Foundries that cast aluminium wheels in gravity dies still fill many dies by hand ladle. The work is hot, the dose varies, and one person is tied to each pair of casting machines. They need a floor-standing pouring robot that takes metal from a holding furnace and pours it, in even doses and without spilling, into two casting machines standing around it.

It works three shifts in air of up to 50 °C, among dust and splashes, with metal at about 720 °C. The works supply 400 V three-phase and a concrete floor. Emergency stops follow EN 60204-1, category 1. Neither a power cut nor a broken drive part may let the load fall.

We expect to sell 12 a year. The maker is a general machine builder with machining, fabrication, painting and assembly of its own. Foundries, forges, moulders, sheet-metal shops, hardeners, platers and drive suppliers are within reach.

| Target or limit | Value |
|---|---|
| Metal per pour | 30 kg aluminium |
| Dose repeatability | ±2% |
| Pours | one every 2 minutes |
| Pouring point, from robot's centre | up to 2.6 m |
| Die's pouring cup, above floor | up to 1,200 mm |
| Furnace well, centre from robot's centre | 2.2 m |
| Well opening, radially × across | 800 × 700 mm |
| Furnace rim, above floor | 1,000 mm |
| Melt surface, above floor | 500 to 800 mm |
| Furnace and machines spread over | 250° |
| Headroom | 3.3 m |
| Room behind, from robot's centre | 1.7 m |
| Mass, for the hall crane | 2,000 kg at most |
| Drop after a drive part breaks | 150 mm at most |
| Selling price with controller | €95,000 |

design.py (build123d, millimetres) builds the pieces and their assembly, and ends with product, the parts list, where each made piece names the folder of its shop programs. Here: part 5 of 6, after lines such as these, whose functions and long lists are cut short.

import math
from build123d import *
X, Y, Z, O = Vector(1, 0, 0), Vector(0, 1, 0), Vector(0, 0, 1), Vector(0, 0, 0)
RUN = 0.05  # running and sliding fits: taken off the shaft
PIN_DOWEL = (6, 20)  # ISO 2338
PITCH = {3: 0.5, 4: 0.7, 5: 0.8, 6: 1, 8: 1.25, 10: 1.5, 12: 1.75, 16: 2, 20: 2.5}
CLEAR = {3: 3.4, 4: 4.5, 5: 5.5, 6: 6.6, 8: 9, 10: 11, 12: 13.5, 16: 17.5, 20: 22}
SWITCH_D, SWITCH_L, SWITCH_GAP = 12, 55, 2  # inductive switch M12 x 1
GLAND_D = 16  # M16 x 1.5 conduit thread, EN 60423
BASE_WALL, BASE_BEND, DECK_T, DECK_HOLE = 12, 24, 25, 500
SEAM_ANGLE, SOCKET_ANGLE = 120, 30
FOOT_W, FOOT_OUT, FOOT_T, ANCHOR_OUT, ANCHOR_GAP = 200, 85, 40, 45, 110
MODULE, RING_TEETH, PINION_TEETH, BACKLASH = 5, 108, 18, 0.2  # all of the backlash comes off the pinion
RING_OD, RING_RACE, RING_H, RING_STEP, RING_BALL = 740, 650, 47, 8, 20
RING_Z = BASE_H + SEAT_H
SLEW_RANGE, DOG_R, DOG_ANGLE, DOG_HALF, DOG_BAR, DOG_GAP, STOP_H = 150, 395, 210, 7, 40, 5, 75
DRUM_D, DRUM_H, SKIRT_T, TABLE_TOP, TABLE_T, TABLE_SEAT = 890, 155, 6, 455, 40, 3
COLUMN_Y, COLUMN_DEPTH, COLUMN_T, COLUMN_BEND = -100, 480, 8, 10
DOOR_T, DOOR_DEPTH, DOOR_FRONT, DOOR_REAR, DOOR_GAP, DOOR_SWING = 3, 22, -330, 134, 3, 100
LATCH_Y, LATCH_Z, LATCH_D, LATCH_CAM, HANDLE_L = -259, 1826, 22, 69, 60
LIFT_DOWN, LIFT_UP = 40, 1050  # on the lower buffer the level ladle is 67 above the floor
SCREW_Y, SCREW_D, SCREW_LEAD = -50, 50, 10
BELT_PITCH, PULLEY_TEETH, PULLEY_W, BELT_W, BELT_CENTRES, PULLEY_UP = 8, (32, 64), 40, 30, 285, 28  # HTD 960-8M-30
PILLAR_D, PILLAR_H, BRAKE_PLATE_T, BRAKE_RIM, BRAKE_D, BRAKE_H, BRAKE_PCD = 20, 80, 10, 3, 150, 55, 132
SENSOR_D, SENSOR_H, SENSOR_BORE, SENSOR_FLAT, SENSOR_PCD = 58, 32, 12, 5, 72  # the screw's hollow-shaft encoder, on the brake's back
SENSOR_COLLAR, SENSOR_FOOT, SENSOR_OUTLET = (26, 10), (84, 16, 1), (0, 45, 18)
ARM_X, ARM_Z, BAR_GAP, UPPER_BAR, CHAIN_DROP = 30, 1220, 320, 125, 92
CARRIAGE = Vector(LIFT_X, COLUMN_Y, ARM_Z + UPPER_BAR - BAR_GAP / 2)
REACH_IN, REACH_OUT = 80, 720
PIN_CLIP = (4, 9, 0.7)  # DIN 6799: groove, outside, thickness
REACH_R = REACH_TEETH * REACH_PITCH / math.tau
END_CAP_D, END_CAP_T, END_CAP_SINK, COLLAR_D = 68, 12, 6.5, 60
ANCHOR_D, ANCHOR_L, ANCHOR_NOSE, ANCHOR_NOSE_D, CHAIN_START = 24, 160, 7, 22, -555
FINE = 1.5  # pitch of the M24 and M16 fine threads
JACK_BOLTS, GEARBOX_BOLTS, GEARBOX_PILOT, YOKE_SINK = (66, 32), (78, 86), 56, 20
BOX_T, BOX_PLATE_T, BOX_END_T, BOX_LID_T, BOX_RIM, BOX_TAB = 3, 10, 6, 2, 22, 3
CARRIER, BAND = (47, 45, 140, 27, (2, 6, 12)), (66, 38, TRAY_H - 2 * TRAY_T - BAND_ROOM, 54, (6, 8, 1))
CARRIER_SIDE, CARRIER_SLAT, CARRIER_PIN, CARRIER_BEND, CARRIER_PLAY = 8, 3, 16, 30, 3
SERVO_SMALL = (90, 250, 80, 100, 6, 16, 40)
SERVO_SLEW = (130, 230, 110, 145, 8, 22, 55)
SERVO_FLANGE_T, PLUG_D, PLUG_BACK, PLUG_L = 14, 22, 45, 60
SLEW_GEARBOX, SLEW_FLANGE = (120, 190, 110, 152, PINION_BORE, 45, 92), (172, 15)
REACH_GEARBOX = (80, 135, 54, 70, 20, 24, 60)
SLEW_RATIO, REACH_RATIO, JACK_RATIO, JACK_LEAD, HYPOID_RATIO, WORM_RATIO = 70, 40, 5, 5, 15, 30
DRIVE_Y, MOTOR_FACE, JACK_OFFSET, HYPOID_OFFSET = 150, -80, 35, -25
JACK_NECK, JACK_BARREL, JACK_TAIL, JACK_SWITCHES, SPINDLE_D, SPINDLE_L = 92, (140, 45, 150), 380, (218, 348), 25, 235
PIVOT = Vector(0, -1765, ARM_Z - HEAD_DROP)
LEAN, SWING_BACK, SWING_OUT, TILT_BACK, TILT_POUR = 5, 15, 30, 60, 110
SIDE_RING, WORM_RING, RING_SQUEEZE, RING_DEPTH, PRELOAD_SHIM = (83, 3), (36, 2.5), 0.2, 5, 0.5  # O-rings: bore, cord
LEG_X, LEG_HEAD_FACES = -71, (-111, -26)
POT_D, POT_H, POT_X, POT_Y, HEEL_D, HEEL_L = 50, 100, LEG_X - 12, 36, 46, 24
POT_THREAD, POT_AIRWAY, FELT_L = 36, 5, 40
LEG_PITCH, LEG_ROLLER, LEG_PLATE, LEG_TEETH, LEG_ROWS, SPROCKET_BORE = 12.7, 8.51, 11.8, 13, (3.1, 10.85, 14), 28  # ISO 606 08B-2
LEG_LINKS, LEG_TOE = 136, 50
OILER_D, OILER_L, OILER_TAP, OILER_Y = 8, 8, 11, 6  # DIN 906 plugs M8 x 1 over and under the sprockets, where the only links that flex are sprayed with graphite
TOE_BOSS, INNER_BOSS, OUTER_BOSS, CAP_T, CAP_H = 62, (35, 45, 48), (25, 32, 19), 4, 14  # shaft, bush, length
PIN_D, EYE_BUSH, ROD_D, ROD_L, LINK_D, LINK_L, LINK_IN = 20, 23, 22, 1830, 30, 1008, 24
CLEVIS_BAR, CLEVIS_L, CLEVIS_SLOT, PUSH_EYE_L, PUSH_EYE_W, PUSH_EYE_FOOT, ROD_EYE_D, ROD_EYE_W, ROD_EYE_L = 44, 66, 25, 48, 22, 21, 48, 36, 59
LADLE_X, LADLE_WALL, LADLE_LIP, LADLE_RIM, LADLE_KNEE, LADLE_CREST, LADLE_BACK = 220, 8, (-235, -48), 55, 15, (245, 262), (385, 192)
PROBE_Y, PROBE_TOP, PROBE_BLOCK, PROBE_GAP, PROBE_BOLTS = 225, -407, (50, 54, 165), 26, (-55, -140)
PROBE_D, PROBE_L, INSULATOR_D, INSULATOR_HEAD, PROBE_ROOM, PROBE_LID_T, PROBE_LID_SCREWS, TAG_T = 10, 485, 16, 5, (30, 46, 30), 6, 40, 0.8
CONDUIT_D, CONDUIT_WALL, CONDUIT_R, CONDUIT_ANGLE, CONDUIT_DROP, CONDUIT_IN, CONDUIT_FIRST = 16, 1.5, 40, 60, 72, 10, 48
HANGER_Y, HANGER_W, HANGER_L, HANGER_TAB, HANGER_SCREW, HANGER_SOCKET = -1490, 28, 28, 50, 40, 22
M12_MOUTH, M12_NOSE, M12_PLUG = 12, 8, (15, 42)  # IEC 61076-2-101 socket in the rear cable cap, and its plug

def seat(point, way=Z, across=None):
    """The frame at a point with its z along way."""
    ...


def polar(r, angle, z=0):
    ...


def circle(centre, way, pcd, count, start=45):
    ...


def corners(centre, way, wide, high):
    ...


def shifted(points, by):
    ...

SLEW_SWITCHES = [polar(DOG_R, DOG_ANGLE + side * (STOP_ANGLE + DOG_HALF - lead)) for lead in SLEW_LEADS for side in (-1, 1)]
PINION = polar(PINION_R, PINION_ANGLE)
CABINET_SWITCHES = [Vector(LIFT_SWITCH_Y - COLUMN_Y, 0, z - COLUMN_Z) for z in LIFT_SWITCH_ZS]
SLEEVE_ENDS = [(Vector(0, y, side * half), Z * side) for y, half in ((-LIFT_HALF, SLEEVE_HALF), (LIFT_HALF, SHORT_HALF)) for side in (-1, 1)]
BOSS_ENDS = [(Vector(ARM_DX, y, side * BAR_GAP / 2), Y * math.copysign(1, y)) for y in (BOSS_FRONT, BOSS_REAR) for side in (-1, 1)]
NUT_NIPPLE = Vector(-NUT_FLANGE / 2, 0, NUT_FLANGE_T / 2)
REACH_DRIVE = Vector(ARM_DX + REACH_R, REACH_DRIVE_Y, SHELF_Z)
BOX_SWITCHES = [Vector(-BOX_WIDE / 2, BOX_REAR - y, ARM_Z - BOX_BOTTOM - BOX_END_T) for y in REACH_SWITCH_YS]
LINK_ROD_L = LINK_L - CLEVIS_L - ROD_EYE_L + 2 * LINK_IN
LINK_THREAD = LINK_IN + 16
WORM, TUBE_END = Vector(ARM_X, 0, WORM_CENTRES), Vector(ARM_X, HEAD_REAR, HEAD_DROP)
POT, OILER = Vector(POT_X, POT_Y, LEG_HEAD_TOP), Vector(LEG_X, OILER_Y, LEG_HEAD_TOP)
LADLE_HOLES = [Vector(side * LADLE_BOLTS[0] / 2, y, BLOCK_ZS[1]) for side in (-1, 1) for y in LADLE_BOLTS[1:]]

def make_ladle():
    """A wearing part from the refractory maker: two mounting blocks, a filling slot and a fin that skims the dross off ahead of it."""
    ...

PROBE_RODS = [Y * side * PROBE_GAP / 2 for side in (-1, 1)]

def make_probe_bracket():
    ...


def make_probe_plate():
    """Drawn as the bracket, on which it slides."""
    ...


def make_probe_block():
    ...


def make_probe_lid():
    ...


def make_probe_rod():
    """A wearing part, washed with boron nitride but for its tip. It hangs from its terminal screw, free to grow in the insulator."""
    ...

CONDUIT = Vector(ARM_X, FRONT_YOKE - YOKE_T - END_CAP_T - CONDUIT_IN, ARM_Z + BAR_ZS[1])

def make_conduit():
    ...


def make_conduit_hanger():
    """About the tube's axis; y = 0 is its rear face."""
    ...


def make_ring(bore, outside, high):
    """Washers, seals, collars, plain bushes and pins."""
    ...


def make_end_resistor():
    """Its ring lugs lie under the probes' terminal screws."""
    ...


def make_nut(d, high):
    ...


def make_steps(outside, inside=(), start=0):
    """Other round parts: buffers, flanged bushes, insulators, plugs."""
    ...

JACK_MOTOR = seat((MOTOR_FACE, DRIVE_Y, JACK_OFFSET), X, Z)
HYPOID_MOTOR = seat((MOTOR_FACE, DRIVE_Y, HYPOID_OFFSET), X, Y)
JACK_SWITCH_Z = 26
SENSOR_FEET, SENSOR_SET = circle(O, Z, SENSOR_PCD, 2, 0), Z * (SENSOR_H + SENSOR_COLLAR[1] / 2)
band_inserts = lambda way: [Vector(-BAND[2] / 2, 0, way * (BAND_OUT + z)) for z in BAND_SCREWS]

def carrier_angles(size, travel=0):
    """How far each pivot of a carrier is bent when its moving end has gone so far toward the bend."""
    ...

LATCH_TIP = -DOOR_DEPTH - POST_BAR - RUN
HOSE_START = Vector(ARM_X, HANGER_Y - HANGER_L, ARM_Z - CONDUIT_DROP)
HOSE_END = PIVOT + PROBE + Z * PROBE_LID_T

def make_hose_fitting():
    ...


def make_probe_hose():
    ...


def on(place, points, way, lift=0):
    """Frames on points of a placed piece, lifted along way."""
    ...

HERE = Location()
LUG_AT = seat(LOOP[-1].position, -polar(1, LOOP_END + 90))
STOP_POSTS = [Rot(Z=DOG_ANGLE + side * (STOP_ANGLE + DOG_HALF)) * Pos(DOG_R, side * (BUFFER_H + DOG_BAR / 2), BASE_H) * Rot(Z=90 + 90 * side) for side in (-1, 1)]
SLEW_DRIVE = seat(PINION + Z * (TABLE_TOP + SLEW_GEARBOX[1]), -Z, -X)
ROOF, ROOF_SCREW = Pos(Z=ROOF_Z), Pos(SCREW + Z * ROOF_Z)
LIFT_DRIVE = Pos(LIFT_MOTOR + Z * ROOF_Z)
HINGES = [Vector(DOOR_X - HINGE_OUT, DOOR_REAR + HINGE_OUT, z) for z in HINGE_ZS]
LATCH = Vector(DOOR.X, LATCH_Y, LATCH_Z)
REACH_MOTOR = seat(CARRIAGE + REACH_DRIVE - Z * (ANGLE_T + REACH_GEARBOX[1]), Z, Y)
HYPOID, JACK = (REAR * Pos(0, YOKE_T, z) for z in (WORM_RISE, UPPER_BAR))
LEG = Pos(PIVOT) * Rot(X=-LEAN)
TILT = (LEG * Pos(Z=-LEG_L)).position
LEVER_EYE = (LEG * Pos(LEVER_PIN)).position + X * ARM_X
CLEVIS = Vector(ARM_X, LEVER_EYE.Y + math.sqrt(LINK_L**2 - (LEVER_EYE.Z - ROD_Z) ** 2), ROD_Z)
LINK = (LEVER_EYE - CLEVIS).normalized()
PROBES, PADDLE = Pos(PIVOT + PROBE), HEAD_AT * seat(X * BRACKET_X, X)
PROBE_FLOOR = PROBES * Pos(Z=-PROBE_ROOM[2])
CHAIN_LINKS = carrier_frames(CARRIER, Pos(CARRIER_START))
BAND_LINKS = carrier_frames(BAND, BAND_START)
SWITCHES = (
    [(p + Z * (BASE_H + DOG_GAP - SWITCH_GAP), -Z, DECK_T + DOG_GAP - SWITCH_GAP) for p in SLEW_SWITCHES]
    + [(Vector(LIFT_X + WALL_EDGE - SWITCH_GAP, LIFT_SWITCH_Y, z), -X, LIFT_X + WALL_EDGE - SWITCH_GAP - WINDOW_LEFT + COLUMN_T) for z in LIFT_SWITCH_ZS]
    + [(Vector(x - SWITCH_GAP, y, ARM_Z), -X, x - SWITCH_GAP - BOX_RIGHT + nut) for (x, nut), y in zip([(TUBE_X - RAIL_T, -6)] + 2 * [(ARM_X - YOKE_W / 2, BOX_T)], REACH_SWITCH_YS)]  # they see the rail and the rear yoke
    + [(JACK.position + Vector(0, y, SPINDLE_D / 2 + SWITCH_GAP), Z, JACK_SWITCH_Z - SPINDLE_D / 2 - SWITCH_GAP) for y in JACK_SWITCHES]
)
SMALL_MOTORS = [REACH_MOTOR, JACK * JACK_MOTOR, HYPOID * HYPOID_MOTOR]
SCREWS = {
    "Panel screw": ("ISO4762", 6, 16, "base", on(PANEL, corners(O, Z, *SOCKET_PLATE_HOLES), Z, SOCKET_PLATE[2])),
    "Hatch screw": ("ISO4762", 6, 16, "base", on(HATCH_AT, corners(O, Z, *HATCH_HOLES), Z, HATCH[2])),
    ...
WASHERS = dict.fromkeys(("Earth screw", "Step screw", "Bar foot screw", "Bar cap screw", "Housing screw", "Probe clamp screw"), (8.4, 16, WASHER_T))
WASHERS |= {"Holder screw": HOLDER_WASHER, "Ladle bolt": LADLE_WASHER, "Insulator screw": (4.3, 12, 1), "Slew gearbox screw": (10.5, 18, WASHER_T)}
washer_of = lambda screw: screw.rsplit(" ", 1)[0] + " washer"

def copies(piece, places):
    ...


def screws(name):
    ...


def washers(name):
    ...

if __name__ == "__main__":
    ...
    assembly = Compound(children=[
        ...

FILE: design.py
        Pos(TILT + X * LADLE_X) * make_ladle(),  # Ladle-1
        PADDLE * make_probe_bracket(),  # Probe bracket-1
        PADDLE * make_probe_plate(),  # Probe plate-1
        PROBES * make_probe_block(),  # Probe block-1
        PROBES * make_probe_lid(),  # Probe lid-1
        *copies(make_steps([(INSULATOR_D - RUN, 0), (INSULATOR_D + 3, INSULATOR_HEAD)], [(PROBE_D + 0.2, 0), (CLEAR[5], INSULATOR_HEAD)], PROBE_ROOM[2] - PROBE_BLOCK[2]), on(PROBE_FLOOR, PROBE_RODS, Z)),  # Insulator
        *copies(make_probe_rod(), on(PROBE_FLOOR, PROBE_RODS, Z)),  # Probe rod
        PROBE_FLOOR * make_ring(4.3, 6.5, INSULATOR_HEAD),  # Insulator spacer-1
        PROBE_FLOOR * Pos(Z=INSULATOR_HEAD) * make_end_resistor(),  # End resistor-1
        Pos(CONDUIT) * make_conduit(),  # Conduit-1
        Pos(ARM_X, HANGER_Y, ARM_Z) * make_conduit_hanger(),  # Conduit hanger-1
        *copies(make_hose_fitting(), [seat(HOSE_START, -Y), Pos(HOSE_END)]),  # Hose fitting
        Pos(HOSE_START) * make_probe_hose(),  # Probe hose-1
        *copies(make_ring(0, SWITCH_D, SWITCH_L), [seat(face, way) for face, way, _ in SWITCHES]),  # Limit switch
        *copies(make_nut(SWITCH_D, 6), [seat(face + way * nut, way) for face, way, nut in SWITCHES]),  # Switch nut
        *screws("Panel screw"),  # Panel screw
        *screws("Hatch screw"),  # Hatch screw
        *screws("Earth screw"),  # Earth screw
        *screws("Socket screw"),  # Socket screw
        *screws("Race bolt"),  # Race bolt
        *screws("Table bolt"),  # Table bolt
        *screws("Column bolt"),  # Column bolt
        *screws("Pinion screw"),  # Pinion screw
        *screws("Slew gearbox screw"),  # Slew gearbox screw
        *screws("Slew motor screw"),  # Slew motor screw
        *screws("Step screw"),  # Step screw
        *screws("Bar foot screw"),  # Bar foot screw
        *screws("Bar cap screw"),  # Bar cap screw
        *screws("Lift bar screw"),  # Lift bar screw
        *screws("Retainer screw"),  # Retainer screw
        *screws("Housing screw"),  # Housing screw
        *screws("Lift motor screw"),  # Lift motor screw
        *screws("Motor plate screw"),  # Motor plate screw
        *screws("Pillar screw"),  # Pillar screw
        *screws("Brake screw"),  # Brake screw
        *screws("Encoder screw"),  # Encoder screw
        *screws("Encoder hub screw"),  # Encoder hub screw
        *screws("Hood screw"),  # Hood screw
        *screws("Carrier screw"),  # Carrier screw
        *screws("Latch screw"),  # Latch screw
        *screws("Motor pulley screw"),  # Motor pulley screw
        *screws("Screw pulley screw"),  # Screw pulley screw
        *screws("Lift cap screw"),  # Lift cap screw
        *screws("Arm cap screw"),  # Arm cap screw
        *screws("Ball nut screw"),  # Ball nut screw
        *screws("Pad screw"),  # Pad screw
        *screws("Bracket screw"),  # Bracket screw
        *screws("Shoe screw"),  # Shoe screw
        *screws("Reach gearbox screw"),  # Reach gearbox screw
        *screws("Reach motor screw"),  # Reach motor screw
        *screws("Sprocket screw"),  # Sprocket screw
        *screws("Box screw"),  # Box screw
        *screws("Lid screw"),  # Lid screw
        *screws("Board screw"),  # Board screw
        *screws("Carrier foot screw"),  # Carrier foot screw
        *screws("Tray screw"),  # Tray screw
        *screws("Band screw"),  # Band screw
        *screws("End cap screw"),  # End cap screw
        *screws("Guide bar screw"),  # Guide bar screw
        *screws("Gearbox screw"),  # Gearbox screw
        *screws("Arm motor screw"),  # Arm motor screw
        *screws("Flange screw"),  # Flange screw
        *screws("Side cover screw"),  # Side cover screw
        *screws("Worm cover screw"),  # Worm cover screw
        *screws("Probe bracket screw"),  # Probe bracket screw
        *screws("Probe clamp screw"),  # Probe clamp screw
        *screws("Probe block screw"),  # Probe block screw
        *screws("Probe lid screw"),  # Probe lid screw
        *screws("Terminal screw"),  # Terminal screw
        *screws("Insulator screw"),  # Insulator screw
        *screws("Hanger screw"),  # Hanger screw
        *screws("Rod stud"),  # Rod stud
        *screws("Clevis screw"),  # Clevis screw
        *screws("Head shaft screw"),  # Head shaft screw
        *screws("Leg cover screw"),  # Leg cover screw
        *screws("Leg screw"),  # Leg screw
        *screws("Chain jack screw"),  # Chain jack screw
        *screws("Leg cap screw"),  # Leg cap screw
        *screws("Lever screw"),  # Lever screw
        *screws("Toe screw"),  # Toe screw
        *screws("Holder screw"),  # Holder screw
        *screws("Ladle bolt"),  # Ladle bolt
        *washers("Earth screw"),  # Earth washer
        *washers("Slew gearbox screw"),  # Slew gearbox washer
        *washers("Step screw"),  # Step washer
        *washers("Bar foot screw"),  # Bar foot washer
        *washers("Bar cap screw"),  # Bar cap washer
        *washers("Housing screw"),  # Housing washer
        *washers("Probe clamp screw"),  # Probe clamp washer
        *washers("Holder screw"),  # Holder washer
        *washers("Ladle bolt"),  # Ladle washer
        *washers("Insulator screw"),  # Insulator washer
    ])

    def many(name, *span):
        """The copies of a piece: a count, a first and a last number, or all of a kind of screw."""
        span = span or (len(SCREWS[name][4]),)
        return [f"{name}-{k}" for k in range(span[0] if len(span) > 1 else 1, span[-1] + 1)]

    def one(*names):
        return [f"{name}-1" for name in names]

    BLACK, GREEN, DARK, BRIGHT, MOTOR = "#26272b paint", "#3fc23c paint", "blackened steel", "steel", "#141414 paint"
    STAINLESS, A4 = "#8a8280 stainless steel", "stainless steel 316"
    MILD, S355, C45, CHROMED, SHEET, INOX = "mild steel S235", "structural steel S355", "steel C45", "hardened shaft steel", "steel DC01", "stainless steel 304"
    MADE = [
        (MILD, BLACK, "Base wall, Socket wall, Deck, Base rib, Foot, Ring seat, Stop post, Socket plate, Hatch, Loop tray, Loop lug, Table, Skirt, Stop dog, Foot plate, Column side, Cabinet, Sill, Rear sill, Door post, Door stop, Top plate, Bar foot, Stop sleeve, Motor plate, Brake plate"),
        (SHEET, BLACK, "Hood, Door"),
        ("case-hardening steel 16MnCr5", BRIGHT, "Pinion"),
        (CHROMED, "chrome", "Guide bar, Push rod"),
        (CHROMED, "#7d7873 steel", "Lift bar"),
        (C45, DARK, "Pinion washer, Head washer, Toe washer, Bar cap, Step housing, Screw housing, Bearing retainer, Brake pillar, Lift cap, Arm cap, Shaft hub, Seal sleeve, Chain anchor"),
        (S355, GREEN, "Front sleeve, Rear sleeve, Nut bridge, Lower beam, Front wall, Rear wall, Upper boss, Lower boss, Fin, Box lug, Head box, Leg head, Lever, Lever boss, Heel"),
        ("phosphor bronze", "bronze", "Chain shoe"),
        ("phosphor bronze", GREEN, "Rod guide"),
        ("acetal (POM)", "#9fd98a plastic", "Chain pad"),
        (MILD, GREEN, "Reach bracket, Box shell, Box cheek, Box top, Box rim, Box lid, Tray, Tray stay, Band socket, Cam rail, Leg flange, Leg tube, Leg cap, Conduit, Conduit hanger"),
        (S355, GREEN, "Box plate, Front yoke, Rear yoke, Arm tube, Tube flange, Inner boss, Outer boss, Tilt stop"),
        (C45, GREEN, "Cable cap, Push eye, Clevis, Clevis pin, Link rod, Rod eye, Worm cover, Side cover, Leg cover, Breather pot, Pot lid"),
        (C45, BRIGHT, "Reach sprocket"),
        (S355, BRIGHT, "Drive shaft"),
        ("alloy steel 42CrMo4", BRIGHT, "Head shaft"),
        ("alloy steel 42CrMo4", GREEN, "Lever pin"),
        (MILD, "#4c5540 paint", "Probe bracket"),
        (INOX, STAINLESS, "Tension shim, Ladle shaft, Ladle holder, Probe plate, Probe block, Probe lid, Probe rod"),
        ("stainless spring steel 301", STAINLESS, "Chain blade"),
        ("FR4", "green", "Probe board"),
    ]

    def thread(male, d, start, way, length, pitch=None):
        return {"male": male, "d": d, "pitch": pitch or PITCH[d], "from": list(Vector(start)), "to": list(Vector(start) + way * length)}

    def tapped(points, way, d, depth, pitch=None):
        return [thread(False, d, p, -way, depth, pitch) for p in points]

    def motor_threads(servo, at=HERE):
        return tapped([(at * Pos(p)).position for p in circle(O, Z, servo[3], 4)], -Plane(at).z_dir, servo[4], SERVO_FLANGE_T)

    def bought(name, grams=None, finish=BRIGHT, material="steel", **more):
        return {"bought": name, "finish": finish, "material": material, **({"grams": grams} if grams else {}), **more}

    def unit(name, parts, finish=BRIGHT):
        """The parts of one bought unit: grams, or grams and threads; the first is its case."""
        return {part: bought(name, v[0], BRIGHT if k else finish, **({"threads": v[1]} if len(v) > 1 else {})) for k, (part, v) in enumerate(parts.items())}

    rubber = lambda name, material="rubber FKM", finish="black rubber", **more: bought(name, None, finish, material, **more)
    output_thread = lambda gearbox, d: tapped([Z * (gearbox[1] + gearbox[6])], Z, d, 2.5 * d)
    pulley_thread = tapped([(0, 36, PULLEY_W / 2)], Y, 8, 20)
    carrier = lambda name, parts, finish, **more: {part: bought(name, grams, finish, "PA6", **more) for part, grams in parts.items()}
    plug_threads = lambda way: tapped(band_inserts(way), -X, 5, CARRIER_SIDE)
    CHAIN_NAME, BAND_NAME = "energy chain 39 x 124, pitch 47, radius 90", "enclosed energy chain 32 x 55, pitch 66, least radius 125"
    pieces = {name: {"folder": name.lower().replace(" ", "_"), "material": material, "finish": finish} for material, finish, names in MADE for name in names.split(", ")}
    pieces |= {name: {"bought": f"{standard} M{d}x{length}"} for name, (standard, d, length, _, _) in SCREWS.items()}
    pieces |= {washer_of(name): {"bought": "ISO7089 M8"} for name in WASHERS}
    pieces |= {
        **unit("slewing ring, four-point ball, 740 x 55, sealed, greased from its top face, 108 inner teeth module 5", {"Toothed race": (34000,), "Outer race": (30000,)}),
        **unit("planetary gearbox 120, 70:1, 260 Nm, with eccentric spigot and slotted flange", {"Slew gearbox": (9000, motor_threads(SERVO_SLEW)), "Slew sun": (400,), "Slew output": (3000, output_thread(SLEW_GEARBOX, 12))}),
        **unit("servo motor 400 V 1.5 kW 4.8 Nm at 3000 rpm, 5000 rpm at most, with 24 V brake and multi-turn absolute encoder", {"Slew motor": (7000,), "Slew rotor": (2500,)}, MOTOR),
        **unit("servo motor 400 V 3 kW 9.5 Nm at 3000 rpm, 5000 rpm at most, with 24 V brake and multi-turn absolute encoder", {"Lift motor": (12500,), "Lift rotor": (4500,)}, MOTOR),
        **unit("servo motor 400 V 0.75 kW 2.4 Nm at 3000 rpm, 5000 rpm at most, with 24 V brake and multi-turn absolute encoder", {"Servo motor": (3900,), "Servo rotor": (1300,)}, MOTOR),
        **unit("planetary gearbox 80, 40:1, 110 Nm, 176 Nm at most", {"Reach gearbox": (2200, motor_threads(SERVO_SMALL) + tapped(circle(Z * REACH_GEARBOX[1], Z, REACH_GEARBOX[3], 4), Z, 6, 14)), "Reach sun": (150,), "Reach output": (750, output_thread(REACH_GEARBOX, 8))}),
        **unit("ball screw 50 x 10 with flanged nut, wipers and safety nut, ends machined", {"Ball screw": (31500, [thread(True, 40, Z * 3, -Z, 15, FINE)]), "Ball nut": (2700, tapped([NUT_NIPPLE], -X, 6, 8))}),
        **unit("spring-applied brake 24 V 40 W, 32 Nm, with plug and threads for an encoder", {"Brake": (4500, tapped(shifted(SENSOR_FEET, Z * BRAKE_H), Z, 4, 10)), "Brake disc": (500,)}, DARK),
        **unit("multi-turn absolute safety encoder 58, 5 V, hollow shaft 12, with spring tether and plug", {"Screw encoder": (230,), "Encoder hub": (70, tapped([SENSOR_SET + Y * SENSOR_COLLAR[0] / 2], Y, 4, (SENSOR_COLLAR[0] - SENSOR_BORE) / 2))}, "aluminium"),
        **unit("screw jack 10 kN: worm gearbox 5:1 with ball screw 25 x 5, M12 end with spanner flats 22", {"Screw jack": (11000, motor_threads(SERVO_SMALL, JACK_MOTOR) + tapped(corners(O, Y, *JACK_BOLTS), -Y, 8, 20) + tapped([(0, y, JACK_SWITCH_Z) for y in JACK_SWITCHES], Z, SWITCH_D, 13, 1)), "Jack worm": (400,), "Jack nut": (600,), "Jack spindle": (850, [thread(True, 12, O, -Z, 24)])}, GREEN),
        **unit("hypoid gearbox 15:1, 60 Nm", {"Hypoid gearbox": (5500, motor_threads(SERVO_SMALL, HYPOID_MOTOR) + tapped(corners(O, Y, *GEARBOX_BOLTS), -Y, 8, 20)), "Hypoid pinion": (250,), "Crown wheel": (950,)}, GREEN),
        **unit("worm reducer set 30:1, 50 centres, 110 Nm, ground worm and bronze wheel", {"Worm wheel": (850,), "Worm": (390,)}, "bronze"),
        **unit("ball bearing 6006-2RS", {"Step bearing outer": (78,), "Step bearing inner": (40,)}),
        **unit("angular-contact ball bearing 7208 B-2RS, sealed and greased for life", {"Thrust bearing outer": (250,), "Thrust bearing inner": (120,)}),
        **unit("angular-contact ball bearing 7203 B", {"Worm bearing outer": (45,), "Worm bearing inner": (20,)}),
        **unit("tapered roller bearing 32007", {"Near cup": (140,), "Near cone": (85,)}),
        **unit("tapered roller bearing 32006", {"Far cup": (110,), "Far cone": (60,)}),
        **unit("tapered roller bearing 32007 X-RS, sealed at the cone's back face, with high-temperature grease for life", {"Leg bearing outer": (140,), "Leg bearing inner": (85,)}),
        **unit("tapered roller bearing 32005 X-RS, sealed at the cone's back face, with high-temperature grease for life", {"Cover bearing outer": (78,), "Cover bearing inner": (35,)}),
        **unit("weld-on hinge 100", {"Hinge pin": (80,), "Hinge eye": (55,)}, BLACK),
        **unit("quarter-turn latch 22 with L handle", {"Latch housing": (50, [thread(True, LATCH_D, O, -Z, 20, FINE)]), "Latch handle": (190, tapped([Z * (LATCH_TIP - 3.5)], -Z, 6, 14))}, "chrome"),
        "Latch nut": bought("latch nut M22 x 1.5", 12, threads=[thread(False, LATCH_D, O, Z, 6, FINE)]),
        "Latch cam": bought("latch cam 69 with 8 square", 45),
        "Lock nut": bought("bearing lock nut KM8, M40 x 1.5, self-locking", 85, threads=[thread(False, 40, O, Z, 9, FINE)]),
        "Motor pulley": bought("timing pulley HTD 32-8M-30, bore 32 with keyway", 1300, DARK, threads=pulley_thread),
        "Screw pulley": bought("timing pulley HTD 64-8M-30, bore 32 with keyway", 4300, DARK, threads=pulley_thread),
        "Belt": rubber("timing belt HTD 960-8M-30", "rubber CR"),
        "Reach chain": bought("roller chain 10B-2, 93 links", 2700, "#6b5d55 steel"),
        "Leg chain": bought(f"heat-resistant roller chain 08B-2 for 400 C, straight plates, {LEG_LINKS} links, endless, lubricated with graphite", 2330, DARK),
        "Leg sprocket": bought(f"sprocket 08B-2, {LEG_TEETH} teeth, bore 28 with keyway", 300),
        **carrier(CHAIN_NAME, {"Chain bracket": 70, "Chain link": 65, "Chain foot": 80}, "black plastic"),
        **carrier(BAND_NAME, {"Band link": 70}, "#33353d plastic"),
        **carrier(BAND_NAME + ", end with brass M5 inserts", {"Tray plug": 60}, "#33353d plastic", threads=plug_threads(-1)),
        **carrier(BAND_NAME + ", end with brass M5 inserts", {"Band plug": 60}, "#33353d plastic", threads=plug_threads(1)),
        "Slew buffer": rubber("cellular polyurethane buffer 63 x 63 with M10 stud, 400 J", "TPU", threads=[thread(True, 10, O, -Z, 25)]),
        "Lift buffer": rubber("polyurethane buffer ring 73 x 100 x 48", "TPU"),
        "Front collar": rubber("polyurethane buffer ring for a 50 bar, 60 x 10", "TPU", "#d9dbe0 plastic"),
        "Rear collar": rubber("polyurethane buffer ring for a 50 bar, 60 x 55", "TPU", "#d9dbe0 plastic"),
        "Grommet": rubber("grommet 23 for a 30 hole in 2 mm sheet", "rubber EPDM"),
        "Axis bush": rubber("polyurethane multi-cable bush with collar, 76 x 65, 15 ways", "TPU"),
        "Clamp bush": rubber("polyurethane multi-cable bush with collar, 76 x 30, 15 ways", "TPU"),
        "Entry seal": rubber("multi-cable entry seal 124 x 39, 7 ways", "rubber EPDM"),
        "Table plug": rubber("blanking plug for a 50 hole", "rubber EPDM"),
        "Web trim": rubber("edge trim for 8 mm plate, 315 long", "rubber EPDM"),
        "Outlet trim": rubber("edge trim for 8 mm plate, 360 long", "rubber EPDM"),
        "Pot felt": rubber("wool felt filter plug 35 x 40", "felt", "grey felt"),
        "Grease nipple": bought("grease nipple DIN 71412 A, M6", 3, threads=[thread(True, 6, O, -Z, 5.5)]),
        "Slew gearbox washer": bought("small washer ISO 7092 M10, 300 HV"),
        "Holder washer": bought("wedge-lock washer pair M10, stainless A4", None, STAINLESS, A4),
        "Ladle washer": bought("wedge-lock washer pair M12, stainless A4", None, STAINLESS, A4),
        "Insulator washer": bought("wide washer ISO 7093 M4, stainless A4", None, STAINLESS, A4),
        "Insulator spacer": bought("spacer sleeve 4.3 x 6.5 x 5, stainless A4", None, STAINLESS, A4),  # it takes the screw's force off the ceramic
        "Step circlip": bought("circlip DIN 471, 30 x 1.5", None, DARK, "spring steel", flexible=True),
        "Lift wiper": rubber("wiper ring 70 x 80 x 7"),
        "Arm wiper": rubber("wiper ring 50 x 60 x 5"),
        "Worm seal": rubber("radial shaft seal 17 x 30 x 7"),
        "Head seal": rubber("radial shaft seal 42 x 52 x 7"),
        "Side cover ring": {"bought": "ORING {}x{}".format(*SIDE_RING), "material": "rubber FKM"},
        "Worm cover ring": {"bought": "ORING {}x{}".format(*WORM_RING), "material": "rubber FKM"},
        "Cup shim": bought("shim ring DIN 988, 45 x 55 x 0.5"),  # these three shims are chosen to set the bearings' preload
        "Worm shim": bought("shim ring DIN 988, 28 x 40 x 0.5"),
        "Cover shim": bought("shim ring DIN 988, 37 x 47 x 0.5"),
        "Worm ring": bought("hardened support ring DIN 988 S, 17 x 24 x 1.5"),
        "Lift bush": bought("graphite-plugged bronze bush 70 x 85 x 80", None, "bronze", "bronze"),
        "Arm bush": bought("self-aligning linear ball bushing 50 x 75 x 100, sealed and greased, C 11 kN, C0 7 kN", 800),
        "Push eye bush": bought("wrapped dry bush 20 x 23 x 20", None, "bronze", "bronze"),
        "Rod eye bush": bought("wrapped dry bush 20 x 23 x 30", None, "bronze", "bronze"),
        "Inner dry bush": bought("flanged graphite-plugged bronze bush 35 x 45 x 50", None, "bronze", "bronze"),
        "Outer dry bush": bought("flanged graphite-plugged bronze bush 25 x 32 x 30", None, "bronze", "bronze"),
        "Ladle": bought("ceramic-composite ladle for 30 kg of aluminium, steel frame, boron nitride coat", 12200, "#d8d6d8 ceramic", "ceramic", threads=tapped(LADLE_HOLES, Z, 12, 22)),
        "Insulator": bought("flanged alumina sleeve 10 x 16 x 140, bore 5.5 in the flange", 65, "white ceramic", "ceramic"),
        "End resistor": bought("enamelled wire-wound resistor 22k, 350 C, with two ring lugs M5", 4, "grey ceramic", "ceramic"),
        "Power socket": bought("heavy-duty socket Han 16 B, modular, keyed, 500 V 16 A", 220, "grey paint", "aluminium"),
        "Encoder socket": bought("heavy-duty socket Han 10 B, modular, screened, keyed, 50 V 5 A", 180, "grey paint", "aluminium"),
        "Signal socket": bought("heavy-duty socket Han 6 B, 24 poles, keyed, 250 V 10 A", 150, "grey paint", "aluminium"),
        "Limit switch": bought("inductive switch M12 x 1, 4 mm range, 24 V PNP, with both an opening and a closing output", 30, "nickel", "brass", threads=[thread(True, SWITCH_D, O, Z, SWITCH_L - 8, 1)]),
        "Fitting": bought("compression fitting M16 x 1.5 for 16 conduit", 60, GREEN, threads=[thread(True, GLAND_D, O, -Z, 10, FINE)]),
        "Probe socket": bought("panel socket M12, 4 poles, A-coded, IP67, on M16 x 1.5, with solder cups", 25, "nickel", "brass", threads=[thread(True, GLAND_D, O, -Z, 10, FINE), thread(False, 12, Z * M12_MOUTH, -Z, M12_NOSE, 1)]),
        "Probe plug": bought("plug M12, 4 poles, A-coded, IP67, moulded on PUR cable 4 x 0.34 for energy chains", 15, "black plastic", "PA6", threads=[thread(True, 12, O, -Z, M12_NOSE, 1)]),
        "Hose fitting": bought("crimp fitting M16 x 1.5 for 18 hose", 35, GREEN, threads=[thread(True, GLAND_D, O, -Z, PROBE_LID_T, FINE)]),
        "Probe hose": rubber("silicone-covered fire sleeve 12 x 18", "silicone", "#4f9a4a rubber"),
        "Filler plug": bought("breather and filler plug M10", 40, GREEN, threads=[thread(True, 10, O, -Z, 10)]),
        "Oil plug": bought("taper screw plug DIN 906, M8 x 1, stainless A4", None, STAINLESS, A4, threads=[thread(True, OILER_D, O, -Z, OILER_L, 1)]),
        "Key": bought("parallel key DIN 6885 A 8 x 7 x 28"),
        "Worm key": bought("parallel key DIN 6885 A 5 x 5 x 28"),
        "Floor stud": bought("resin anchor stud M20, as far as it stands above the floor", 160, threads=[thread(True, 20, Z * 24, -Z, 24 + FOOT_T)]),
        "Floor washer": {"bought": "ISO7089 M20"},
        "Floor nut": {"bought": "ISO4032 M20"},
        "Column dowel": {"bought": "ISO2338 12x40"},
        "Dowel": {"bought": "ISO2338 {}x{}".format(*PIN_DOWEL), "material": A4},
        "Chain pin": bought("hardened connecting pin 5.08 for 10B-2 chain, with head and groove", material="hardened steel"),
        "Chain spacer": bought("heavy washer DIN 7349, 5.3 x 15 x 2"),
        "Chain clip": {"bought": f"DIN6799 {PIN_CLIP[0]}"},
        "Hub pin": bought("grooved pin ISO 8740, 6 x 30"),
        "Standoff": {"bought": "STANDOFF M3x8"},
        "Anchor washer": {"bought": "ISO7089 M24", "finish": GREEN},
        "Anchor nut": {"bought": "ISO4035 M24x1.5", "finish": GREEN},
        "Link nut": {"bought": "ISO4035 M24x1.5", "finish": GREEN},
        "Switch nut": {"bought": "ISO4035 M12x1"},
        "Lever washer": bought("heavy washer DIN 7349, 10.5 x 25 x 4", None, GREEN),
    }
    for name in ("End cap screw", "Gearbox screw", "Flange screw", "Side cover screw", "Worm cover screw", "Leg cover screw", "Leg screw", "Lever screw", "Hanger screw", "Tray screw"):
        pieces[name]["finish"] = GREEN
    for name in ("Holder screw", "Ladle bolt", "Toe screw", "Leg cap screw", "Terminal screw", "Insulator screw"):
        pieces[name] |= {"material": A4, "finish": STAINLESS}
    for name, threads in {
        "Link rod": [thread(True, ANCHOR_D, O, Z, LINK_THREAD, FINE), thread(True, ANCHOR_D, Z * LINK_ROD_L, -Z, LINK_THREAD, FINE)],
        "Clevis": tapped([X * CLEVIS_L], X, ANCHOR_D, CLEVIS_L - CLEVIS_SLOT, FINE),
        "Rod eye": tapped([X * ROD_EYE_L], X, ANCHOR_D, LINK_IN + 5, FINE),
        "Leg head": tapped([POT], Z, GLAND_D, 14, FINE) + tapped([OILER], Z, OILER_D, OILER_TAP, 1),
        "Leg cap": tapped([-Z * CAP_T], -Z, OILER_D, OILER_TAP, 1),
        "Breather pot": [thread(True, GLAND_D, -Z * 12, Z, 9, FINE), thread(False, POT_THREAD, Z * (POT_H - 6), -Z, 20, FINE)],
        "Pot lid": [thread(True, POT_THREAD, -Z * 13, Z, 10, FINE)],
        "Deck": tapped(shifted(SLEW_SWITCHES, Z * DECK_T), Z, SWITCH_D, DECK_T, 1),
        "Cabinet": tapped(CABINET_SWITCHES, -Y, SWITCH_D, COLUMN_T, 1),
        "Box cheek": tapped(BOX_SWITCHES, -X, SWITCH_D, BOX_T, 1),
        "Chain anchor": [thread(True, ANCHOR_D, Z * ANCHOR_L, -Z, ANCHOR_L - 15, FINE)],
        "Cable cap": tapped([Z * END_CAP_T], Z, GLAND_D, END_CAP_T + 4, FINE),
        "Conduit hanger": tapped([(0, -HANGER_L, -CONDUIT_DROP)], -Y, GLAND_D, HANGER_L - HANGER_SOCKET, FINE),
        "Probe lid": tapped([O], -Z, GLAND_D, PROBE_LID_T, FINE),
    }.items():
        pieces[name]["threads"] = threads

    bodies = {
        "base": [],
        "column": one("Outer race", "Table", "Skirt", "Stop dog", "Slew gearbox", "Slew motor", "Foot plate", "Column side", "Cabinet", "Sill", "Rear sill", "Top plate", "Door stop", "Hood", "Bar foot", "Stop sleeve", "Step housing", "Step bearing outer", "Screw housing", "Bearing retainer", "Motor plate", "Lift motor", "Belt", "Brake plate", "Brake", "Screw encoder", "Chain bracket", "Axis bush", "Web trim", "Outlet trim")
        + [c for name in ("Column dowel", "Grease nipple", "Table plug", "Door post", "Lift bar", "Bar cap", "Lift buffer", "Thrust bearing outer") for c in many(name, 2)]
        + many("Hinge pin", 3) + many("Brake pillar", 3) + many("Limit switch", 5, 6) + many("Switch nut", 5, 6),
        "slew pinion": one("Pinion", "Pinion washer", "Slew output"),
        "slew rotor": one("Slew rotor", "Slew sun"),
        "door": one("Door", "Latch housing", "Latch nut") + many("Hinge eye", 3),
        "latch": one("Latch handle", "Latch cam"),
        "lift screw": one("Ball screw", "Step bearing inner", "Step circlip", "Lock nut", "Screw pulley", "Brake disc", "Encoder hub") + many("Thrust bearing inner", 2),
        "lift rotor": one("Lift rotor", "Motor pulley"),
        "carriage": one("Front sleeve", "Rear sleeve", "Nut bridge", "Lower beam", "Front wall", "Rear wall", "Upper boss", "Lower boss", "Box lug", "Ball nut", "Chain pad", "Reach bracket", "Chain shoe", "Reach gearbox", "Servo motor", "Box plate", "Box shell", "Box cheek", "Box top", "Entry seal", "Box rim", "Box lid", "Grommet", "Probe board", "Tray", "Tray stay", "Chain foot", "Tray plug")
        + [c for name in ("Lift bush", "Lift cap", "Lift wiper", "Arm bush", "Arm cap", "Arm wiper", "Standoff") for c in many(name, 4)]
        + ["Grease nipple-3"] + many("Fin", 2) + many("Limit switch", 7, 9) + many("Switch nut", 7, 9),
        "reach sprocket": one("Reach sprocket", "Reach output") + ["Head washer-2"],
        "reach rotor": one("Servo rotor", "Reach sun"),
        "arm": one("Front yoke", "Rear yoke", "Band socket", "Arm tube", "Cam rail", "Tube flange", "Rod guide", "Reach chain", "Screw jack", "Hypoid gearbox", "Head box", "Filler plug", "Worm seal", "Worm cover", "Near cup", "Far cup", "Side cover", "Side cover ring", "Worm cover ring", "Cup shim", "Worm shim", "Head seal", "Dowel", "Probe bracket", "Probe plate", "Probe block", "Insulator spacer", "End resistor", "Probe lid", "Conduit", "Conduit hanger", "Probe hose", "Fitting", "Probe socket", "Probe plug", "Band plug")
        + [c for name in ("Guide bar", "Front collar", "Rear collar", "Cable cap", "Hose fitting", "Chain anchor", "Chain pin", "Chain clip", "Anchor washer", "Worm bearing outer", "Insulator", "Probe rod") for c in many(name, 2)]
        + many("Anchor nut", 5) + many("Chain spacer", 4) + many("Servo motor", 2, 3) + many("Limit switch", 10, 11) + many("Switch nut", 10, 11),
        "push rod": one("Push rod", "Jack spindle", "Push eye", "Push eye bush"),
        "jack nut": one("Jack nut"),
        "swing rotor": ["Servo rotor-2", "Jack worm-1"],
        "link": one("Clevis", "Clevis pin", "Link rod", "Rod eye", "Rod eye bush") + many("Link nut", 2) + ["Head washer-3"],
        "leg": one("Leg head", "Lever", "Lever boss", "Heel", "Leg bearing outer", "Cover bearing outer", "Cover shim", "Leg cover", "Breather pot", "Pot felt", "Pot lid", "Leg flange", "Leg tube", "Inner boss", "Outer boss", "Inner dry bush", "Outer dry bush", "Leg cap", "Leg chain", "Chain blade", "Tilt stop", "Lever pin", "Lever washer") + many("Tension shim", 2) + many("Oil plug", 2) + ["Head seal-2"],
        "ladle": one("Ladle shaft", "Toe washer", "Ladle holder", "Ladle") + ["Leg sprocket-2", "Key-3"] + many("Dowel", 2, 3),
        "head shaft": one("Head shaft", "Worm wheel", "Near cone", "Far cone", "Seal sleeve", "Leg bearing inner", "Cover bearing inner", "Leg sprocket", "Head washer") + many("Key", 2),
        "drive shaft": one("Worm", "Worm ring", "Worm key", "Drive shaft", "Crown wheel") + many("Shaft hub", 2) + many("Hub pin", 2) + many("Worm bearing inner", 2),
        "tilt rotor": ["Servo rotor-3", "Hypoid pinion-1"],
    }
    for name, screw in SCREWS.items():
        bodies[screw[3]] += many(name) + many(washer_of(name), len(screw[4]) * (name in WASHERS))
    # each carrier: its size, its links' places, the bodies at its ends, the axis that rolls it and which way
    CARRIERS = {"Chain link": (CARRIER, CHAIN_LINKS, "column", "carriage", "lift", 1), "Band link": (BAND, BAND_LINKS, "carriage", "arm", "reach", -1)}
    links = {name: [f"{name.lower()} {k}" for k in range(1, len(frames))] for name, (_, frames, *_) in CARRIERS.items()}
    bodies |= {link: [f"{name}-{k}"] for name in links for k, link in enumerate(links[name], 1)}

    def joined(how, piece, others):
        return [[other, piece, how] for other in others]

    def paired(how, first, second, count):
        return [[a, b, how] for a, b in zip(many(first, count), many(second, count))]

    joins = [  # MAG welds: butt seams between the base's walls, bevel seams at the lever and its boss, fillets elsewhere
        *joined("weld", "Deck-1", one("Base wall", "Socket wall", "Ring seat") + many("Base rib", 4) + many("Stop post", 2)),
        *joined("weld", "Base wall-1", ["Socket wall-1", "Foot-2", "Foot-3", "Base rib-2", "Base rib-3"]),
        *joined("weld", "Socket wall-1", ["Foot-1", "Foot-4", "Base rib-1", "Base rib-4"]),
        *joined("weld", "Loop tray-1", one("Base wall", "Socket wall", "Loop lug")),
        *joined("weld", "Table-1", one("Skirt", "Stop dog")),
        *joined("weld", "Foot plate-1", one("Column side", "Cabinet", "Sill", "Rear sill")),
        *joined("weld", "Top plate-1", one("Column side", "Cabinet")),
        *joined("weld", "Cabinet-1", many("Door post", 2)),
        *joined("weld", "Door post-2", many("Hinge pin", 3) + one("Door stop")),
        *joined("weld", "Door-1", many("Hinge eye", 3)),
        *joined("weld", "Front sleeve-1", one("Nut bridge", "Lower beam", "Front wall") + many("Fin", 2)),
        *joined("weld", "Rear sleeve-1", one("Nut bridge", "Lower beam", "Rear wall")),
        *joined("weld", "Front wall-1", one("Upper boss", "Lower boss") + many("Fin", 2)),
        *joined("weld", "Rear wall-1", one("Box lug")),
        *joined("weld", "Leg head-1", one("Lever", "Heel")),
        *joined("weld", "Lever-1", one("Lever boss")),
        *joined("weld", "Box shell-1", one("Box plate", "Box cheek", "Box top", "Box rim", "Tray", "Tray stay")),
        *joined("weld", "Arm tube-1", one("Front yoke", "Tube flange", "Cam rail")),
        *joined("weld", "Rear yoke-1", one("Band socket")),
        *joined("weld", "Leg tube-1", one("Leg flange", "Inner boss", "Outer boss")),
        *joined("weld", "Inner boss-1", one("Tilt stop")),
        *joined("press", "Table-1", many("Column dowel", 2)),  # their holes are reamed through foot plate and table together, with a magnet drill
        *joined("press", "Front sleeve-1", many("Lift bush", 2)),
        *joined("press", "Rear sleeve-1", many("Lift bush", 3, 4)),
        *joined("press", "Box lid-1", many("Standoff", 4)),
        *joined("press", "Ball screw-1", one("Step bearing inner") + many("Thrust bearing inner", 2)),
        *joined("press", "Head shaft-1", one("Near cone", "Far cone", "Leg bearing inner", "Cover bearing inner")),
        *joined("press", "Worm-1", many("Worm bearing inner", 2)),
        *joined("press", "Head box-1", one("Worm seal", "Head seal", "Dowel")),
        *joined("press", "Leg head-1", ["Head seal-2"]),
        *joined("press", "Ladle shaft-1", many("Dowel", 2, 3)),
        *joined("press", "Table-1", many("Table plug", 2)),
        *joined("press", "Drive shaft-1", many("Hub pin", 2)),
        *paired("press", "Hub pin", "Shaft hub", 2),
        *paired("snap", "Chain clip", "Chain pin", 2),
        *paired("press", "Front collar", "Guide bar", 2),
        *paired("press", "Rear collar", "Guide bar", 2),
        ["Step circlip-1", "Ball screw-1", "snap"],
        ["Seal sleeve-1", "Head shaft-1", "glue"],  # retaining compound, which also seals its bore
        ["Pot felt-1", "Breather pot-1", "press"],
        ["Axis bush-1", "Foot plate-1", "press"],
        ["Clamp bush-1", "Loop lug-1", "press"],
        ["Entry seal-1", "Box top-1", "press"],
        *joined("press", "Cabinet-1", one("Web trim", "Outlet trim")),
        ["Lift buffer-1", "Stop sleeve-1", "glue"],
        ["Lift buffer-2", "Top plate-1", "glue"],
        ["Push eye bush-1", "Push eye-1", "press"],
        ["Rod eye bush-1", "Rod eye-1", "press"],
        ["Inner dry bush-1", "Inner boss-1", "press"],
        ["Outer dry bush-1", "Outer boss-1", "press"],
        ["Stop sleeve-1", "Bar foot-1", "weld"],
        *joined("crimp", "Probe hose-1", many("Hose fitting", 2)),
    ]

    def joint(name, kind, parent, at, axis, moves=None, **more):
        return {"name": name, "type": kind, "on": parent, "moves": moves or name, "at": list(at), "axis": list(axis), **more}

    joints = [
        joint("slew", "hinge", "base", Z * (RING_Z + RING_H / 2), Z, "column", range=[-SLEW_RANGE, SLEW_RANGE]),
        joint("lift", "slide", "column", CARRIAGE, Z, "carriage", range=[-LIFT_DOWN, LIFT_UP]),
        joint("reach", "slide", "carriage", (ARM_X, 0, ARM_Z), -Y, "arm", range=[-REACH_IN, REACH_OUT]),
        joint("swing", "hinge", "arm", PIVOT + X * LEG_X, -X, "leg", range=[-SWING_BACK, SWING_OUT]),
        joint("tilt", "hinge", "leg", TILT + X * LEG_X, X, "ladle", range=[-TILT_BACK, TILT_POUR]),
        joint("slew pinion", "hinge", "column", PINION + Z * TABLE_TOP, Z),
        joint("slew rotor", "hinge", "column", SLEW_DRIVE.position, Z),
        joint("lift screw", "hinge", "column", ROOF_SCREW.position, Z),
        joint("lift rotor", "hinge", "column", LIFT_DRIVE.position, Z),
        joint("reach sprocket", "hinge", "carriage", CARRIAGE + REACH_DRIVE, Z),
        joint("reach rotor", "hinge", "carriage", REACH_MOTOR.position, Z),
        joint("push rod", "slide", "arm", CLEVIS, Y),
        joint("link", "hinge", "push rod", CLEVIS, X),
        joint("jack nut", "hinge", "arm", JACK.position + Y * DRIVE_Y, Y),
        joint("swing rotor", "hinge", "arm", SMALL_MOTORS[1].position, X),
        joint("head shaft", "hinge", "leg", PIVOT + X * LEG_X, X),
        joint("drive shaft", "hinge", "arm", PIVOT + WORM, Y),
        joint("tilt rotor", "hinge", "arm", SMALL_MOTORS[2].position, X),
        joint("latch", "hinge", "door", LATCH, X, range=[0, 90], holds_by="hand"),  # it stays where it is turned by its own spring washer
        joint("door", "hinge", "column", HINGES[1], -Z, range=[0, DOOR_SWING], after={"latch": 90}),
    ]
    loops = [{"between": ["link", "leg"], "at": list(LEVER_EYE), "axis": list(X)}]
    for name, (size, frames, fixed, moving, _, _) in CARRIERS.items():
        for link, parent, frame, angle in zip(links[name], [fixed] + links[name], frames, carrier_angles(size)):
            joints.append(joint(link, "hinge", parent, frame.position, -Plane(frame).x_dir, range=[-angle - CARRIER_PLAY, CARRIER_BEND - angle + CARRIER_PLAY], limp=True))
        loops.append({"between": [links[name][-1], moving], "at": list(frames[-1].position), "axis": list(Plane(frames[-1]).x_dir)})

    def couple(follows, drive, ratio, between, **more):
        return {"follows": follows, "drive": drive, "ratio": ratio, "between": between, **more}

    couples = [
        couple("slew pinion", "slew", -RING_TEETH / PINION_TEETH, one("Pinion", "Toothed race")),
        couple("slew rotor", "slew pinion", SLEW_RATIO, one("Slew sun", "Slew output"), unit=True),
        couple("lift screw", "lift", -360 / SCREW_LEAD, one("Ball screw", "Ball nut"), unit=True),
        couple("lift rotor", "lift screw", PULLEY_TEETH[1] / PULLEY_TEETH[0], one("Motor pulley", "Screw pulley"), belt="Belt-1"),
        couple("reach sprocket", "reach", math.degrees(1 / REACH_R), one("Reach sprocket", "Reach chain")),
        couple("reach rotor", "reach sprocket", REACH_RATIO, one("Reach sun", "Reach output"), unit=True),
        couple("jack nut", "push rod", -360 / JACK_LEAD, one("Jack nut", "Jack spindle"), unit=True),
        couple("swing rotor", "jack nut", JACK_RATIO, one("Jack worm", "Jack nut"), unit=True),
        couple("head shaft", "tilt", 1, many("Leg sprocket", 2), belt="Leg chain-1"),
        couple("drive shaft", "head shaft", WORM_RATIO, one("Worm", "Worm wheel"), unit=True),  # the worm turns with tilt less swing, so that the ladle stays level under a swinging leg
        couple("tilt rotor", "drive shaft", HYPOID_RATIO, one("Hypoid pinion", "Crown wheel"), unit=True),
    ]

    def put(names, way, travel, **more):
        return {"put": [names] if isinstance(names, str) else names, "from": list(way), "travel": travel, **more}

    def moved(names, *path):
        return {"put": [names] if isinstance(names, str) else names, "path": [list(move) for move in path]}

    def laid(name, how="threaded"):
        return {"put": [name], "in_place": how}

    def driven(*names, numbers=None, then=()):
        """Steps that lay washers and drive screws, one for each direction; then: their further way out of a closed room."""
        steps = {}
        for name in names:
            _, d, length, _, places = SCREWS[name]
            for k, place in enumerate(places, 1):
                if not numbers or k in numbers:
                    way = Plane(place).z_dir
                    for piece in [washer_of(name)] * (name in WASHERS) + [name]:
                        step = moved([], way * (length + d + 5), *then) if then else put([], way, length + d + 5)
                        steps.setdefault((piece, *[round(v, 3) for v in way]), step)["put"].append(f"{piece}-{k}")
        return list(steps.values())

    def astride(name, way):
        """Screws along the arm, which come in from its two sides."""
        right = [k for k, place in enumerate(SCREWS[name][4], 1) if place.position.X > ARM_X + 1]
        left = set(range(1, len(SCREWS[name][4]) + 1)) - set(right)
        return driven(name, numbers=right, then=[way * 20, X * 200]) + driven(name, numbers=left, then=[way * 20, -X * 200])

    def clipped(name):
        """A carrier's links are clipped together."""
        return [{"put": many(name, len(links[name]))[k::2], "in_place": "opened"} for k in (0, 1)]

    def group(name, first, *steps):
        return {"group": name, "steps": [{"put": first if isinstance(first, list) else [first]}, *steps]}

    def switches(*numbers, then=()):
        return [moved(f"{name}-{k}", SWITCHES[k - 1][1] * 60, *then) for k in numbers for name in ("Limit switch", "Switch nut")]

    def guides(kind, ends):
        return [put(f"{kind} {part}-{k}", way, 120) for k, (_, way) in enumerate(ends, 1) for part in ("bush", "wiper", "cap")]

    UP, OUT = Plane(LEG).z_dir, polar(1, SOCKET_ANGLE)
    order = [
        {"put": ["Deck-1"]},
        put("Base wall-1", -Z, 300), put("Socket wall-1", -Z, 300), put(many("Base rib", 4), -Z, 300), put(many("Foot", 4), Z, 300),
        group("loop tray", "Loop tray-1", put("Loop lug-1", Z, 50)), put("@loop tray", -Z, 150), moved("Clamp bush-1", Plane(LUG_AT).z_dir * 40, Z * 100),
        put("Ring seat-1", Z, 100), put(many("Stop post", 2), Z, 100),
        *[put(f"Slew buffer-{k}", Plane(post).y_dir, 40) for k, post in enumerate(STOP_POSTS, 1)],
        *switches(1, 2, 3, 4),
        put("Socket plate-1", OUT, 50), *driven("Panel screw"), put(one("Power socket", "Encoder socket", "Signal socket"), OUT, 60), *driven("Socket screw", "Earth screw"),
        put(one("Toothed race", "Outer race"), Z, 100), *driven("Race bolt"),
        group("turntable", "Table-1", put("Skirt-1", -Z, 200), put("Stop dog-1", -Z, 200), put(many("Grease nipple", 2) + many("Table plug", 2), Z, 20)),
        put("@turntable", Z, 200), *driven("Table bolt"), put("Hatch-1", OUT, 50), *driven("Hatch screw"), *[put(many(f"Floor {part}", 8), Z, 80) for part in ("stud", "washer", "nut")],
        group("column", "Foot plate-1", put("Cabinet-1", Z, 100), put("Column side-1", Z, 100), put("Sill-1", -Y, 200), put("Rear sill-1", Y, 200), put(many("Door post", 2), -X, 100), put("Door stop-1", Y, 50), put("Top plate-1", Z, 100)),
        put("@column", Z, 100),
        moved("Axis bush-1", Z * 170, X * 20, -Y * 600), put("Web trim-1", -X, 30), put("Outlet trim-1", Y, 30),
        moved("Column dowel-1", Z * 130, -Y * 400), put("Column dowel-2", Z, 60),
        *driven("Column bolt", numbers=range(1, 5)), *driven("Column bolt", numbers=range(5, 9), then=[-X * 400]), *driven("Column bolt", numbers=range(9, 13), then=[Vector(-20, 0, 70), -Y * 600]),
        group("slew gear", one("Slew gearbox", "Slew sun", "Slew output"), put("Pinion-1", -Z, 70), put("Pinion washer-1", -Z, 30), *driven("Pinion screw")),
        moved("@slew gear", Z * 160, -X * 400), *driven("Slew gearbox screw", then=[Z * 200, -X * 400]),  # tightened once the backlash is set, at the ring's marked high spot
        moved(one("Slew motor", "Slew rotor"), Z * 80, -X * 400), *driven("Slew motor screw"),
        moved("Step housing-1", Z * 100, -Y * 400), *driven("Step screw"),
        group("bar foot", "Bar foot-1", put("Stop sleeve-1", Z, 50), put("Lift buffer-1", Z, 20)), put("@bar foot", Y, 200), *driven("Bar foot screw", then=[Z * 380, Y * 200]), put("Lift buffer-2", -Y, 200),
        group("carriage", "Front sleeve-1", put("Front wall-1", -X, 50), put(many("Fin", 2), -X, 100), put(one("Upper boss", "Lower boss"), -Y, 50),
              put("Nut bridge-1", Y, 50), put("Rear sleeve-1", Y, 50), put("Lower beam-1", X, 50), put("Rear wall-1", -X, 50), put("Box lug-1", Y, 50),
              *guides("Lift", SLEEVE_ENDS), *guides("Arm", BOSS_ENDS), *driven("Lift cap screw", "Arm cap screw"),
              put("Chain pad-1", -X, 100), *driven("Pad screw", then=[Z * 20, -X * 200]), put("Reach bracket-1", -X, 250), *driven("Bracket screw"),
              put(one("Reach gearbox", "Reach sun", "Reach output"), -Z, 400), *driven("Reach gearbox screw"),
              put(one("Servo motor", "Servo rotor"), -Z, 200), *driven("Reach motor screw"),
              moved("Reach sprocket-1", Z * 50, -X * 300), moved("Head washer-2", Z * 20, -X * 200), *driven("Sprocket screw"),
              put("Chain shoe-1", -X, 100), *driven("Shoe screw")),
        put("@carriage", -Y, 700),
        put(many("Lift bar", 2), Z, 2300), put(many("Bar cap", 2), Z, 50), *driven("Bar cap screw", "Lift bar screw"),
        # The screw's bearings are pressed on at the bench, by their inner rings, with its other end on the anvil; it goes into the column with its housing closed.
        group("lift screw", one("Ball screw", "Ball nut"),
              group("thrust bearings", "Screw housing-1", put(one("Thrust bearing outer", "Thrust bearing inner"), Z, 80), put(["Thrust bearing outer-2", "Thrust bearing inner-2"], Z, 80)),
              put("@thrust bearings", Z, 250), put("Lock nut-1", Z, 200), put("Bearing retainer-1", Z, 200), *driven("Retainer screw"),
              put(one("Step bearing outer", "Step bearing inner"), -Z, 40), put("Step circlip-1", -Z, 20)),
        put("@lift screw", Z, 2300),
        *driven("Ball nut screw", numbers=range(1, 9, 2), then=[Vector(15, 100, 0), -X * 160, Y * 400]), *driven("Ball nut screw", numbers=range(2, 9, 2), then=[-X * 70, Y * 500]),
        moved("Grease nipple-3", -X * 25, Y * 500), *driven("Housing screw"), put("Screw pulley-1", Z, 150), *driven("Screw pulley screw", then=[Y * 50]),
        group("lift drive", "Motor plate-1", put(one("Lift motor", "Lift rotor"), -Z, 100), *driven("Lift motor screw"), put("Motor pulley-1", Z, 60), *driven("Motor pulley screw")),
        put("@lift drive", Z, 400), *driven("Motor plate screw"),
        put(many("Brake pillar", 3), Z, 150), put("Brake plate-1", Z, 100), *driven("Pillar screw"), put(one("Brake", "Brake disc"), Z, 120), *driven("Brake screw"),
        put(one("Screw encoder", "Encoder hub"), Z, 60), *driven("Encoder screw", "Encoder hub screw"),
        laid("Belt-1", "wound"),  # the endless belt is slipped over the brake onto the pulleys, and the motor plate drawn back
        put("Hood-1", Z, 270), *driven("Hood screw"), *switches(5, 6, then=[-Y * 30, -X * 300]),
        group("box", "Box shell-1", put("Box plate-1", -Y, 50), put("Box cheek-1", X, 30), put("Box top-1", Z, 30), put("Box rim-1", -Z, 30), put("Tray-1", Y, 50), put("Tray stay-1", -Z, 50),
              put("Entry seal-1", -Z, 260), moved("Limit switch-7", -X * 60, Y * 40, -Z * 260), put("Switch nut-7", X, 40), *switches(8, 9, then=[-Y * 25, -Z * 260])),
        put("@box", -X, 300), *driven("Box screw"),
        group("arm tube", "Arm tube-1", put("Front yoke-1", -Y, 1200), put("Tube flange-1", -Y, 50), put("Cam rail-1", -X, 50)),
        put(many("Guide bar", 2), Y, 1700), put(many("Front collar", 2), -Y, 200), put(many("Rear collar", 2), Y, 200),
        put("@arm tube", -Y, 1600),
        group("drive shaft", "Drive shaft-1", put("Shaft hub-1", -Y, 60), put("Shaft hub-2", Y, 60), put(many("Hub pin", 2), Z, 40)),
        put("@drive shaft", -Y, 2800),  # its keyways are marked on the hubs' ends, and worm and gearbox are turned to match
        put("Rod guide-1", -Y, 40), put("Cable cap-1", -Y, 40), *driven("End cap screw", numbers=range(1, 9)),
        group("rear yoke", "Rear yoke-1", put("Band socket-1", X, 50)),
        put("@rear yoke", Y, 100), put("Cable cap-2", Y, 40), *driven("End cap screw", numbers=range(9, 13)), *driven("Guide bar screw"),
        put("Fitting-1", -Y, 40), put("Probe socket-1", Y, 40), put("Probe plug-1", Y, 20),
        put("Anchor nut-1", -X, 100), put("Anchor nut-4", -X, 100), put("Chain anchor-1", -Y, 200), put("Chain anchor-2", Y, 200),
        laid("Reach chain-1"), put(many("Chain spacer", 4), -X, 40), moved(many("Chain pin", 2), -Z * 40, X * 100), put(many("Chain clip", 2), -X, 30),
        put("Anchor washer-1", -Y, 60), put("Anchor nut-2", -Y, 60), put("Anchor nut-3", -Y, 60), put("Anchor washer-2", Y, 70), put("Anchor nut-5", Y, 70),
        put(one("Hypoid gearbox", "Hypoid pinion", "Crown wheel"), Y, 100),
        put("Push rod-1", -Y, 1900), put("Rod stud-1", -Y, 50),
        group("push eye", "Push eye-1", put("Push eye bush-1", X, 40)), put("@push eye", -Y, 50),
        # While the jack stands off the yoke with its spindle wound out, the rod is screwed on with thread locker, and both its ends are tightened to 30 Nm between the push eye and the spindle's flats.
        put(one("Screw jack", "Jack worm", "Jack nut", "Jack spindle"), Y, 100), *astride("Gearbox screw", -Y),
        put(["Servo motor-2", "Servo rotor-2"], -X, 80), put(["Servo motor-3", "Servo rotor-3"], -X, 80), *driven("Arm motor screw"), *switches(10, 11),
        group("head", "Head box-1", put("Head seal-1", -X, 30), put(one("Near cup", "Near cone"), X, 130),
              put(one("Worm bearing outer", "Worm bearing inner"), -Y, 130), put("Worm ring-1", -Y, 130),  # the box stands on its flange, and the worm is screwed in through the wheel
              group("head shaft", "Head shaft-1", put("Key-1", Y, 20), put("Worm wheel-1", X, 70), put(one("Far cup", "Far cone"), X, 40)),
              put("@head shaft", X, 220), put("Cup shim-1", X, 40), group("side cover", "Side cover-1", put("Side cover ring-1", -X, 40)), put("@side cover", X, 50), *driven("Side cover screw"),
              put("Worm-1", -Y, 180), put(["Worm bearing outer-2", "Worm bearing inner-2"], -Y, 40), put("Worm shim-1", -Y, 30),
              group("worm cover", "Worm cover-1", put("Worm cover ring-1", Y, 20)), put("@worm cover", -Y, 30), *driven("Worm cover screw"),
              put("Worm seal-1", Y, 70), moved("Worm key-1", X * 5, Y * 60), put("Filler plug-1", Z, 30), put("Seal sleeve-1", -X, 100), put("Key-2", Y, 20), put("Dowel-1", Y, 30)),
        put("@head", -Y, 80), *astride("Flange screw", Y),
        # The endless chain hangs from the head with both sprockets in it and is let down the tube; the blade is slipped in behind it, and the whole leg is slid onto the head's shaft.
        group("leg", "Leg head-1", put("Lever-1", UP, 30), put("Lever boss-1", X, 30), put("Heel-1", Y, 30), put(one("Leg bearing outer", "Leg bearing inner"), -X, 100), put("Head seal-2", X, 30), put("Leg sprocket-1", -UP, 120),
              group("leg tube", "Leg tube-1", put("Leg flange-1", UP, 30), put("Inner boss-1", X, 30), put("Outer boss-1", -X, 30), put("Tilt stop-1", Y, 30), put("Inner dry bush-1", X, 60), put("Outer dry bush-1", -X, 40),
                    put("Chain blade-1", UP, 320), put(many("Tension shim", 2), UP, 20)),
              put("@leg tube", -UP, 50), *driven("Leg screw", "Chain jack screw"), put("Leg sprocket-2", -UP, 100), laid("Leg chain-1"),
              group("ladle shaft", "Ladle shaft-1", put("Key-3", Y, 20), put("Ladle holder-1", X, 30), *driven("Holder screw"), put(many("Dowel", 2, 3), X, 30)), put("@ladle shaft", X, 170),
              put("Toe washer-1", -X, 20), *driven("Toe screw"), put("Leg cap-1", -UP, 40), *driven("Leg cap screw"), put("Oil plug-1", UP, 20), put("Oil plug-2", -UP, 20)),
        put("@leg", -X, 160), put(one("Cover bearing outer", "Cover bearing inner"), -X, 40), put("Head washer-1", -X, 20), *driven("Head shaft screw"),
        put("Cover shim-1", -X, 20), put("Leg cover-1", -X, 40), *driven("Leg cover screw"), put("Breather pot-1", UP, 30), put("Pot felt-1", UP, 100), put("Pot lid-1", UP, 30),
        group("link", "Link rod-1", put("Link nut-1", -LINK, 60), put("Link nut-2", LINK, 60), put("Clevis-1", -LINK, 40), put("Rod eye-1", LINK, 40), put("Rod eye bush-1", X, 50)),
        put("@link", Z, 100), put("Clevis pin-1", -X, 70), put("Head washer-3", X, 20), *driven("Clevis screw"), put("Lever pin-1", X, 180), put("Lever washer-1", -X, 20), *driven("Lever screw"),
        put("Ladle-1", X, 400), *driven("Ladle bolt"),
        put("Probe bracket-1", -X, 150), *driven("Probe bracket screw"),
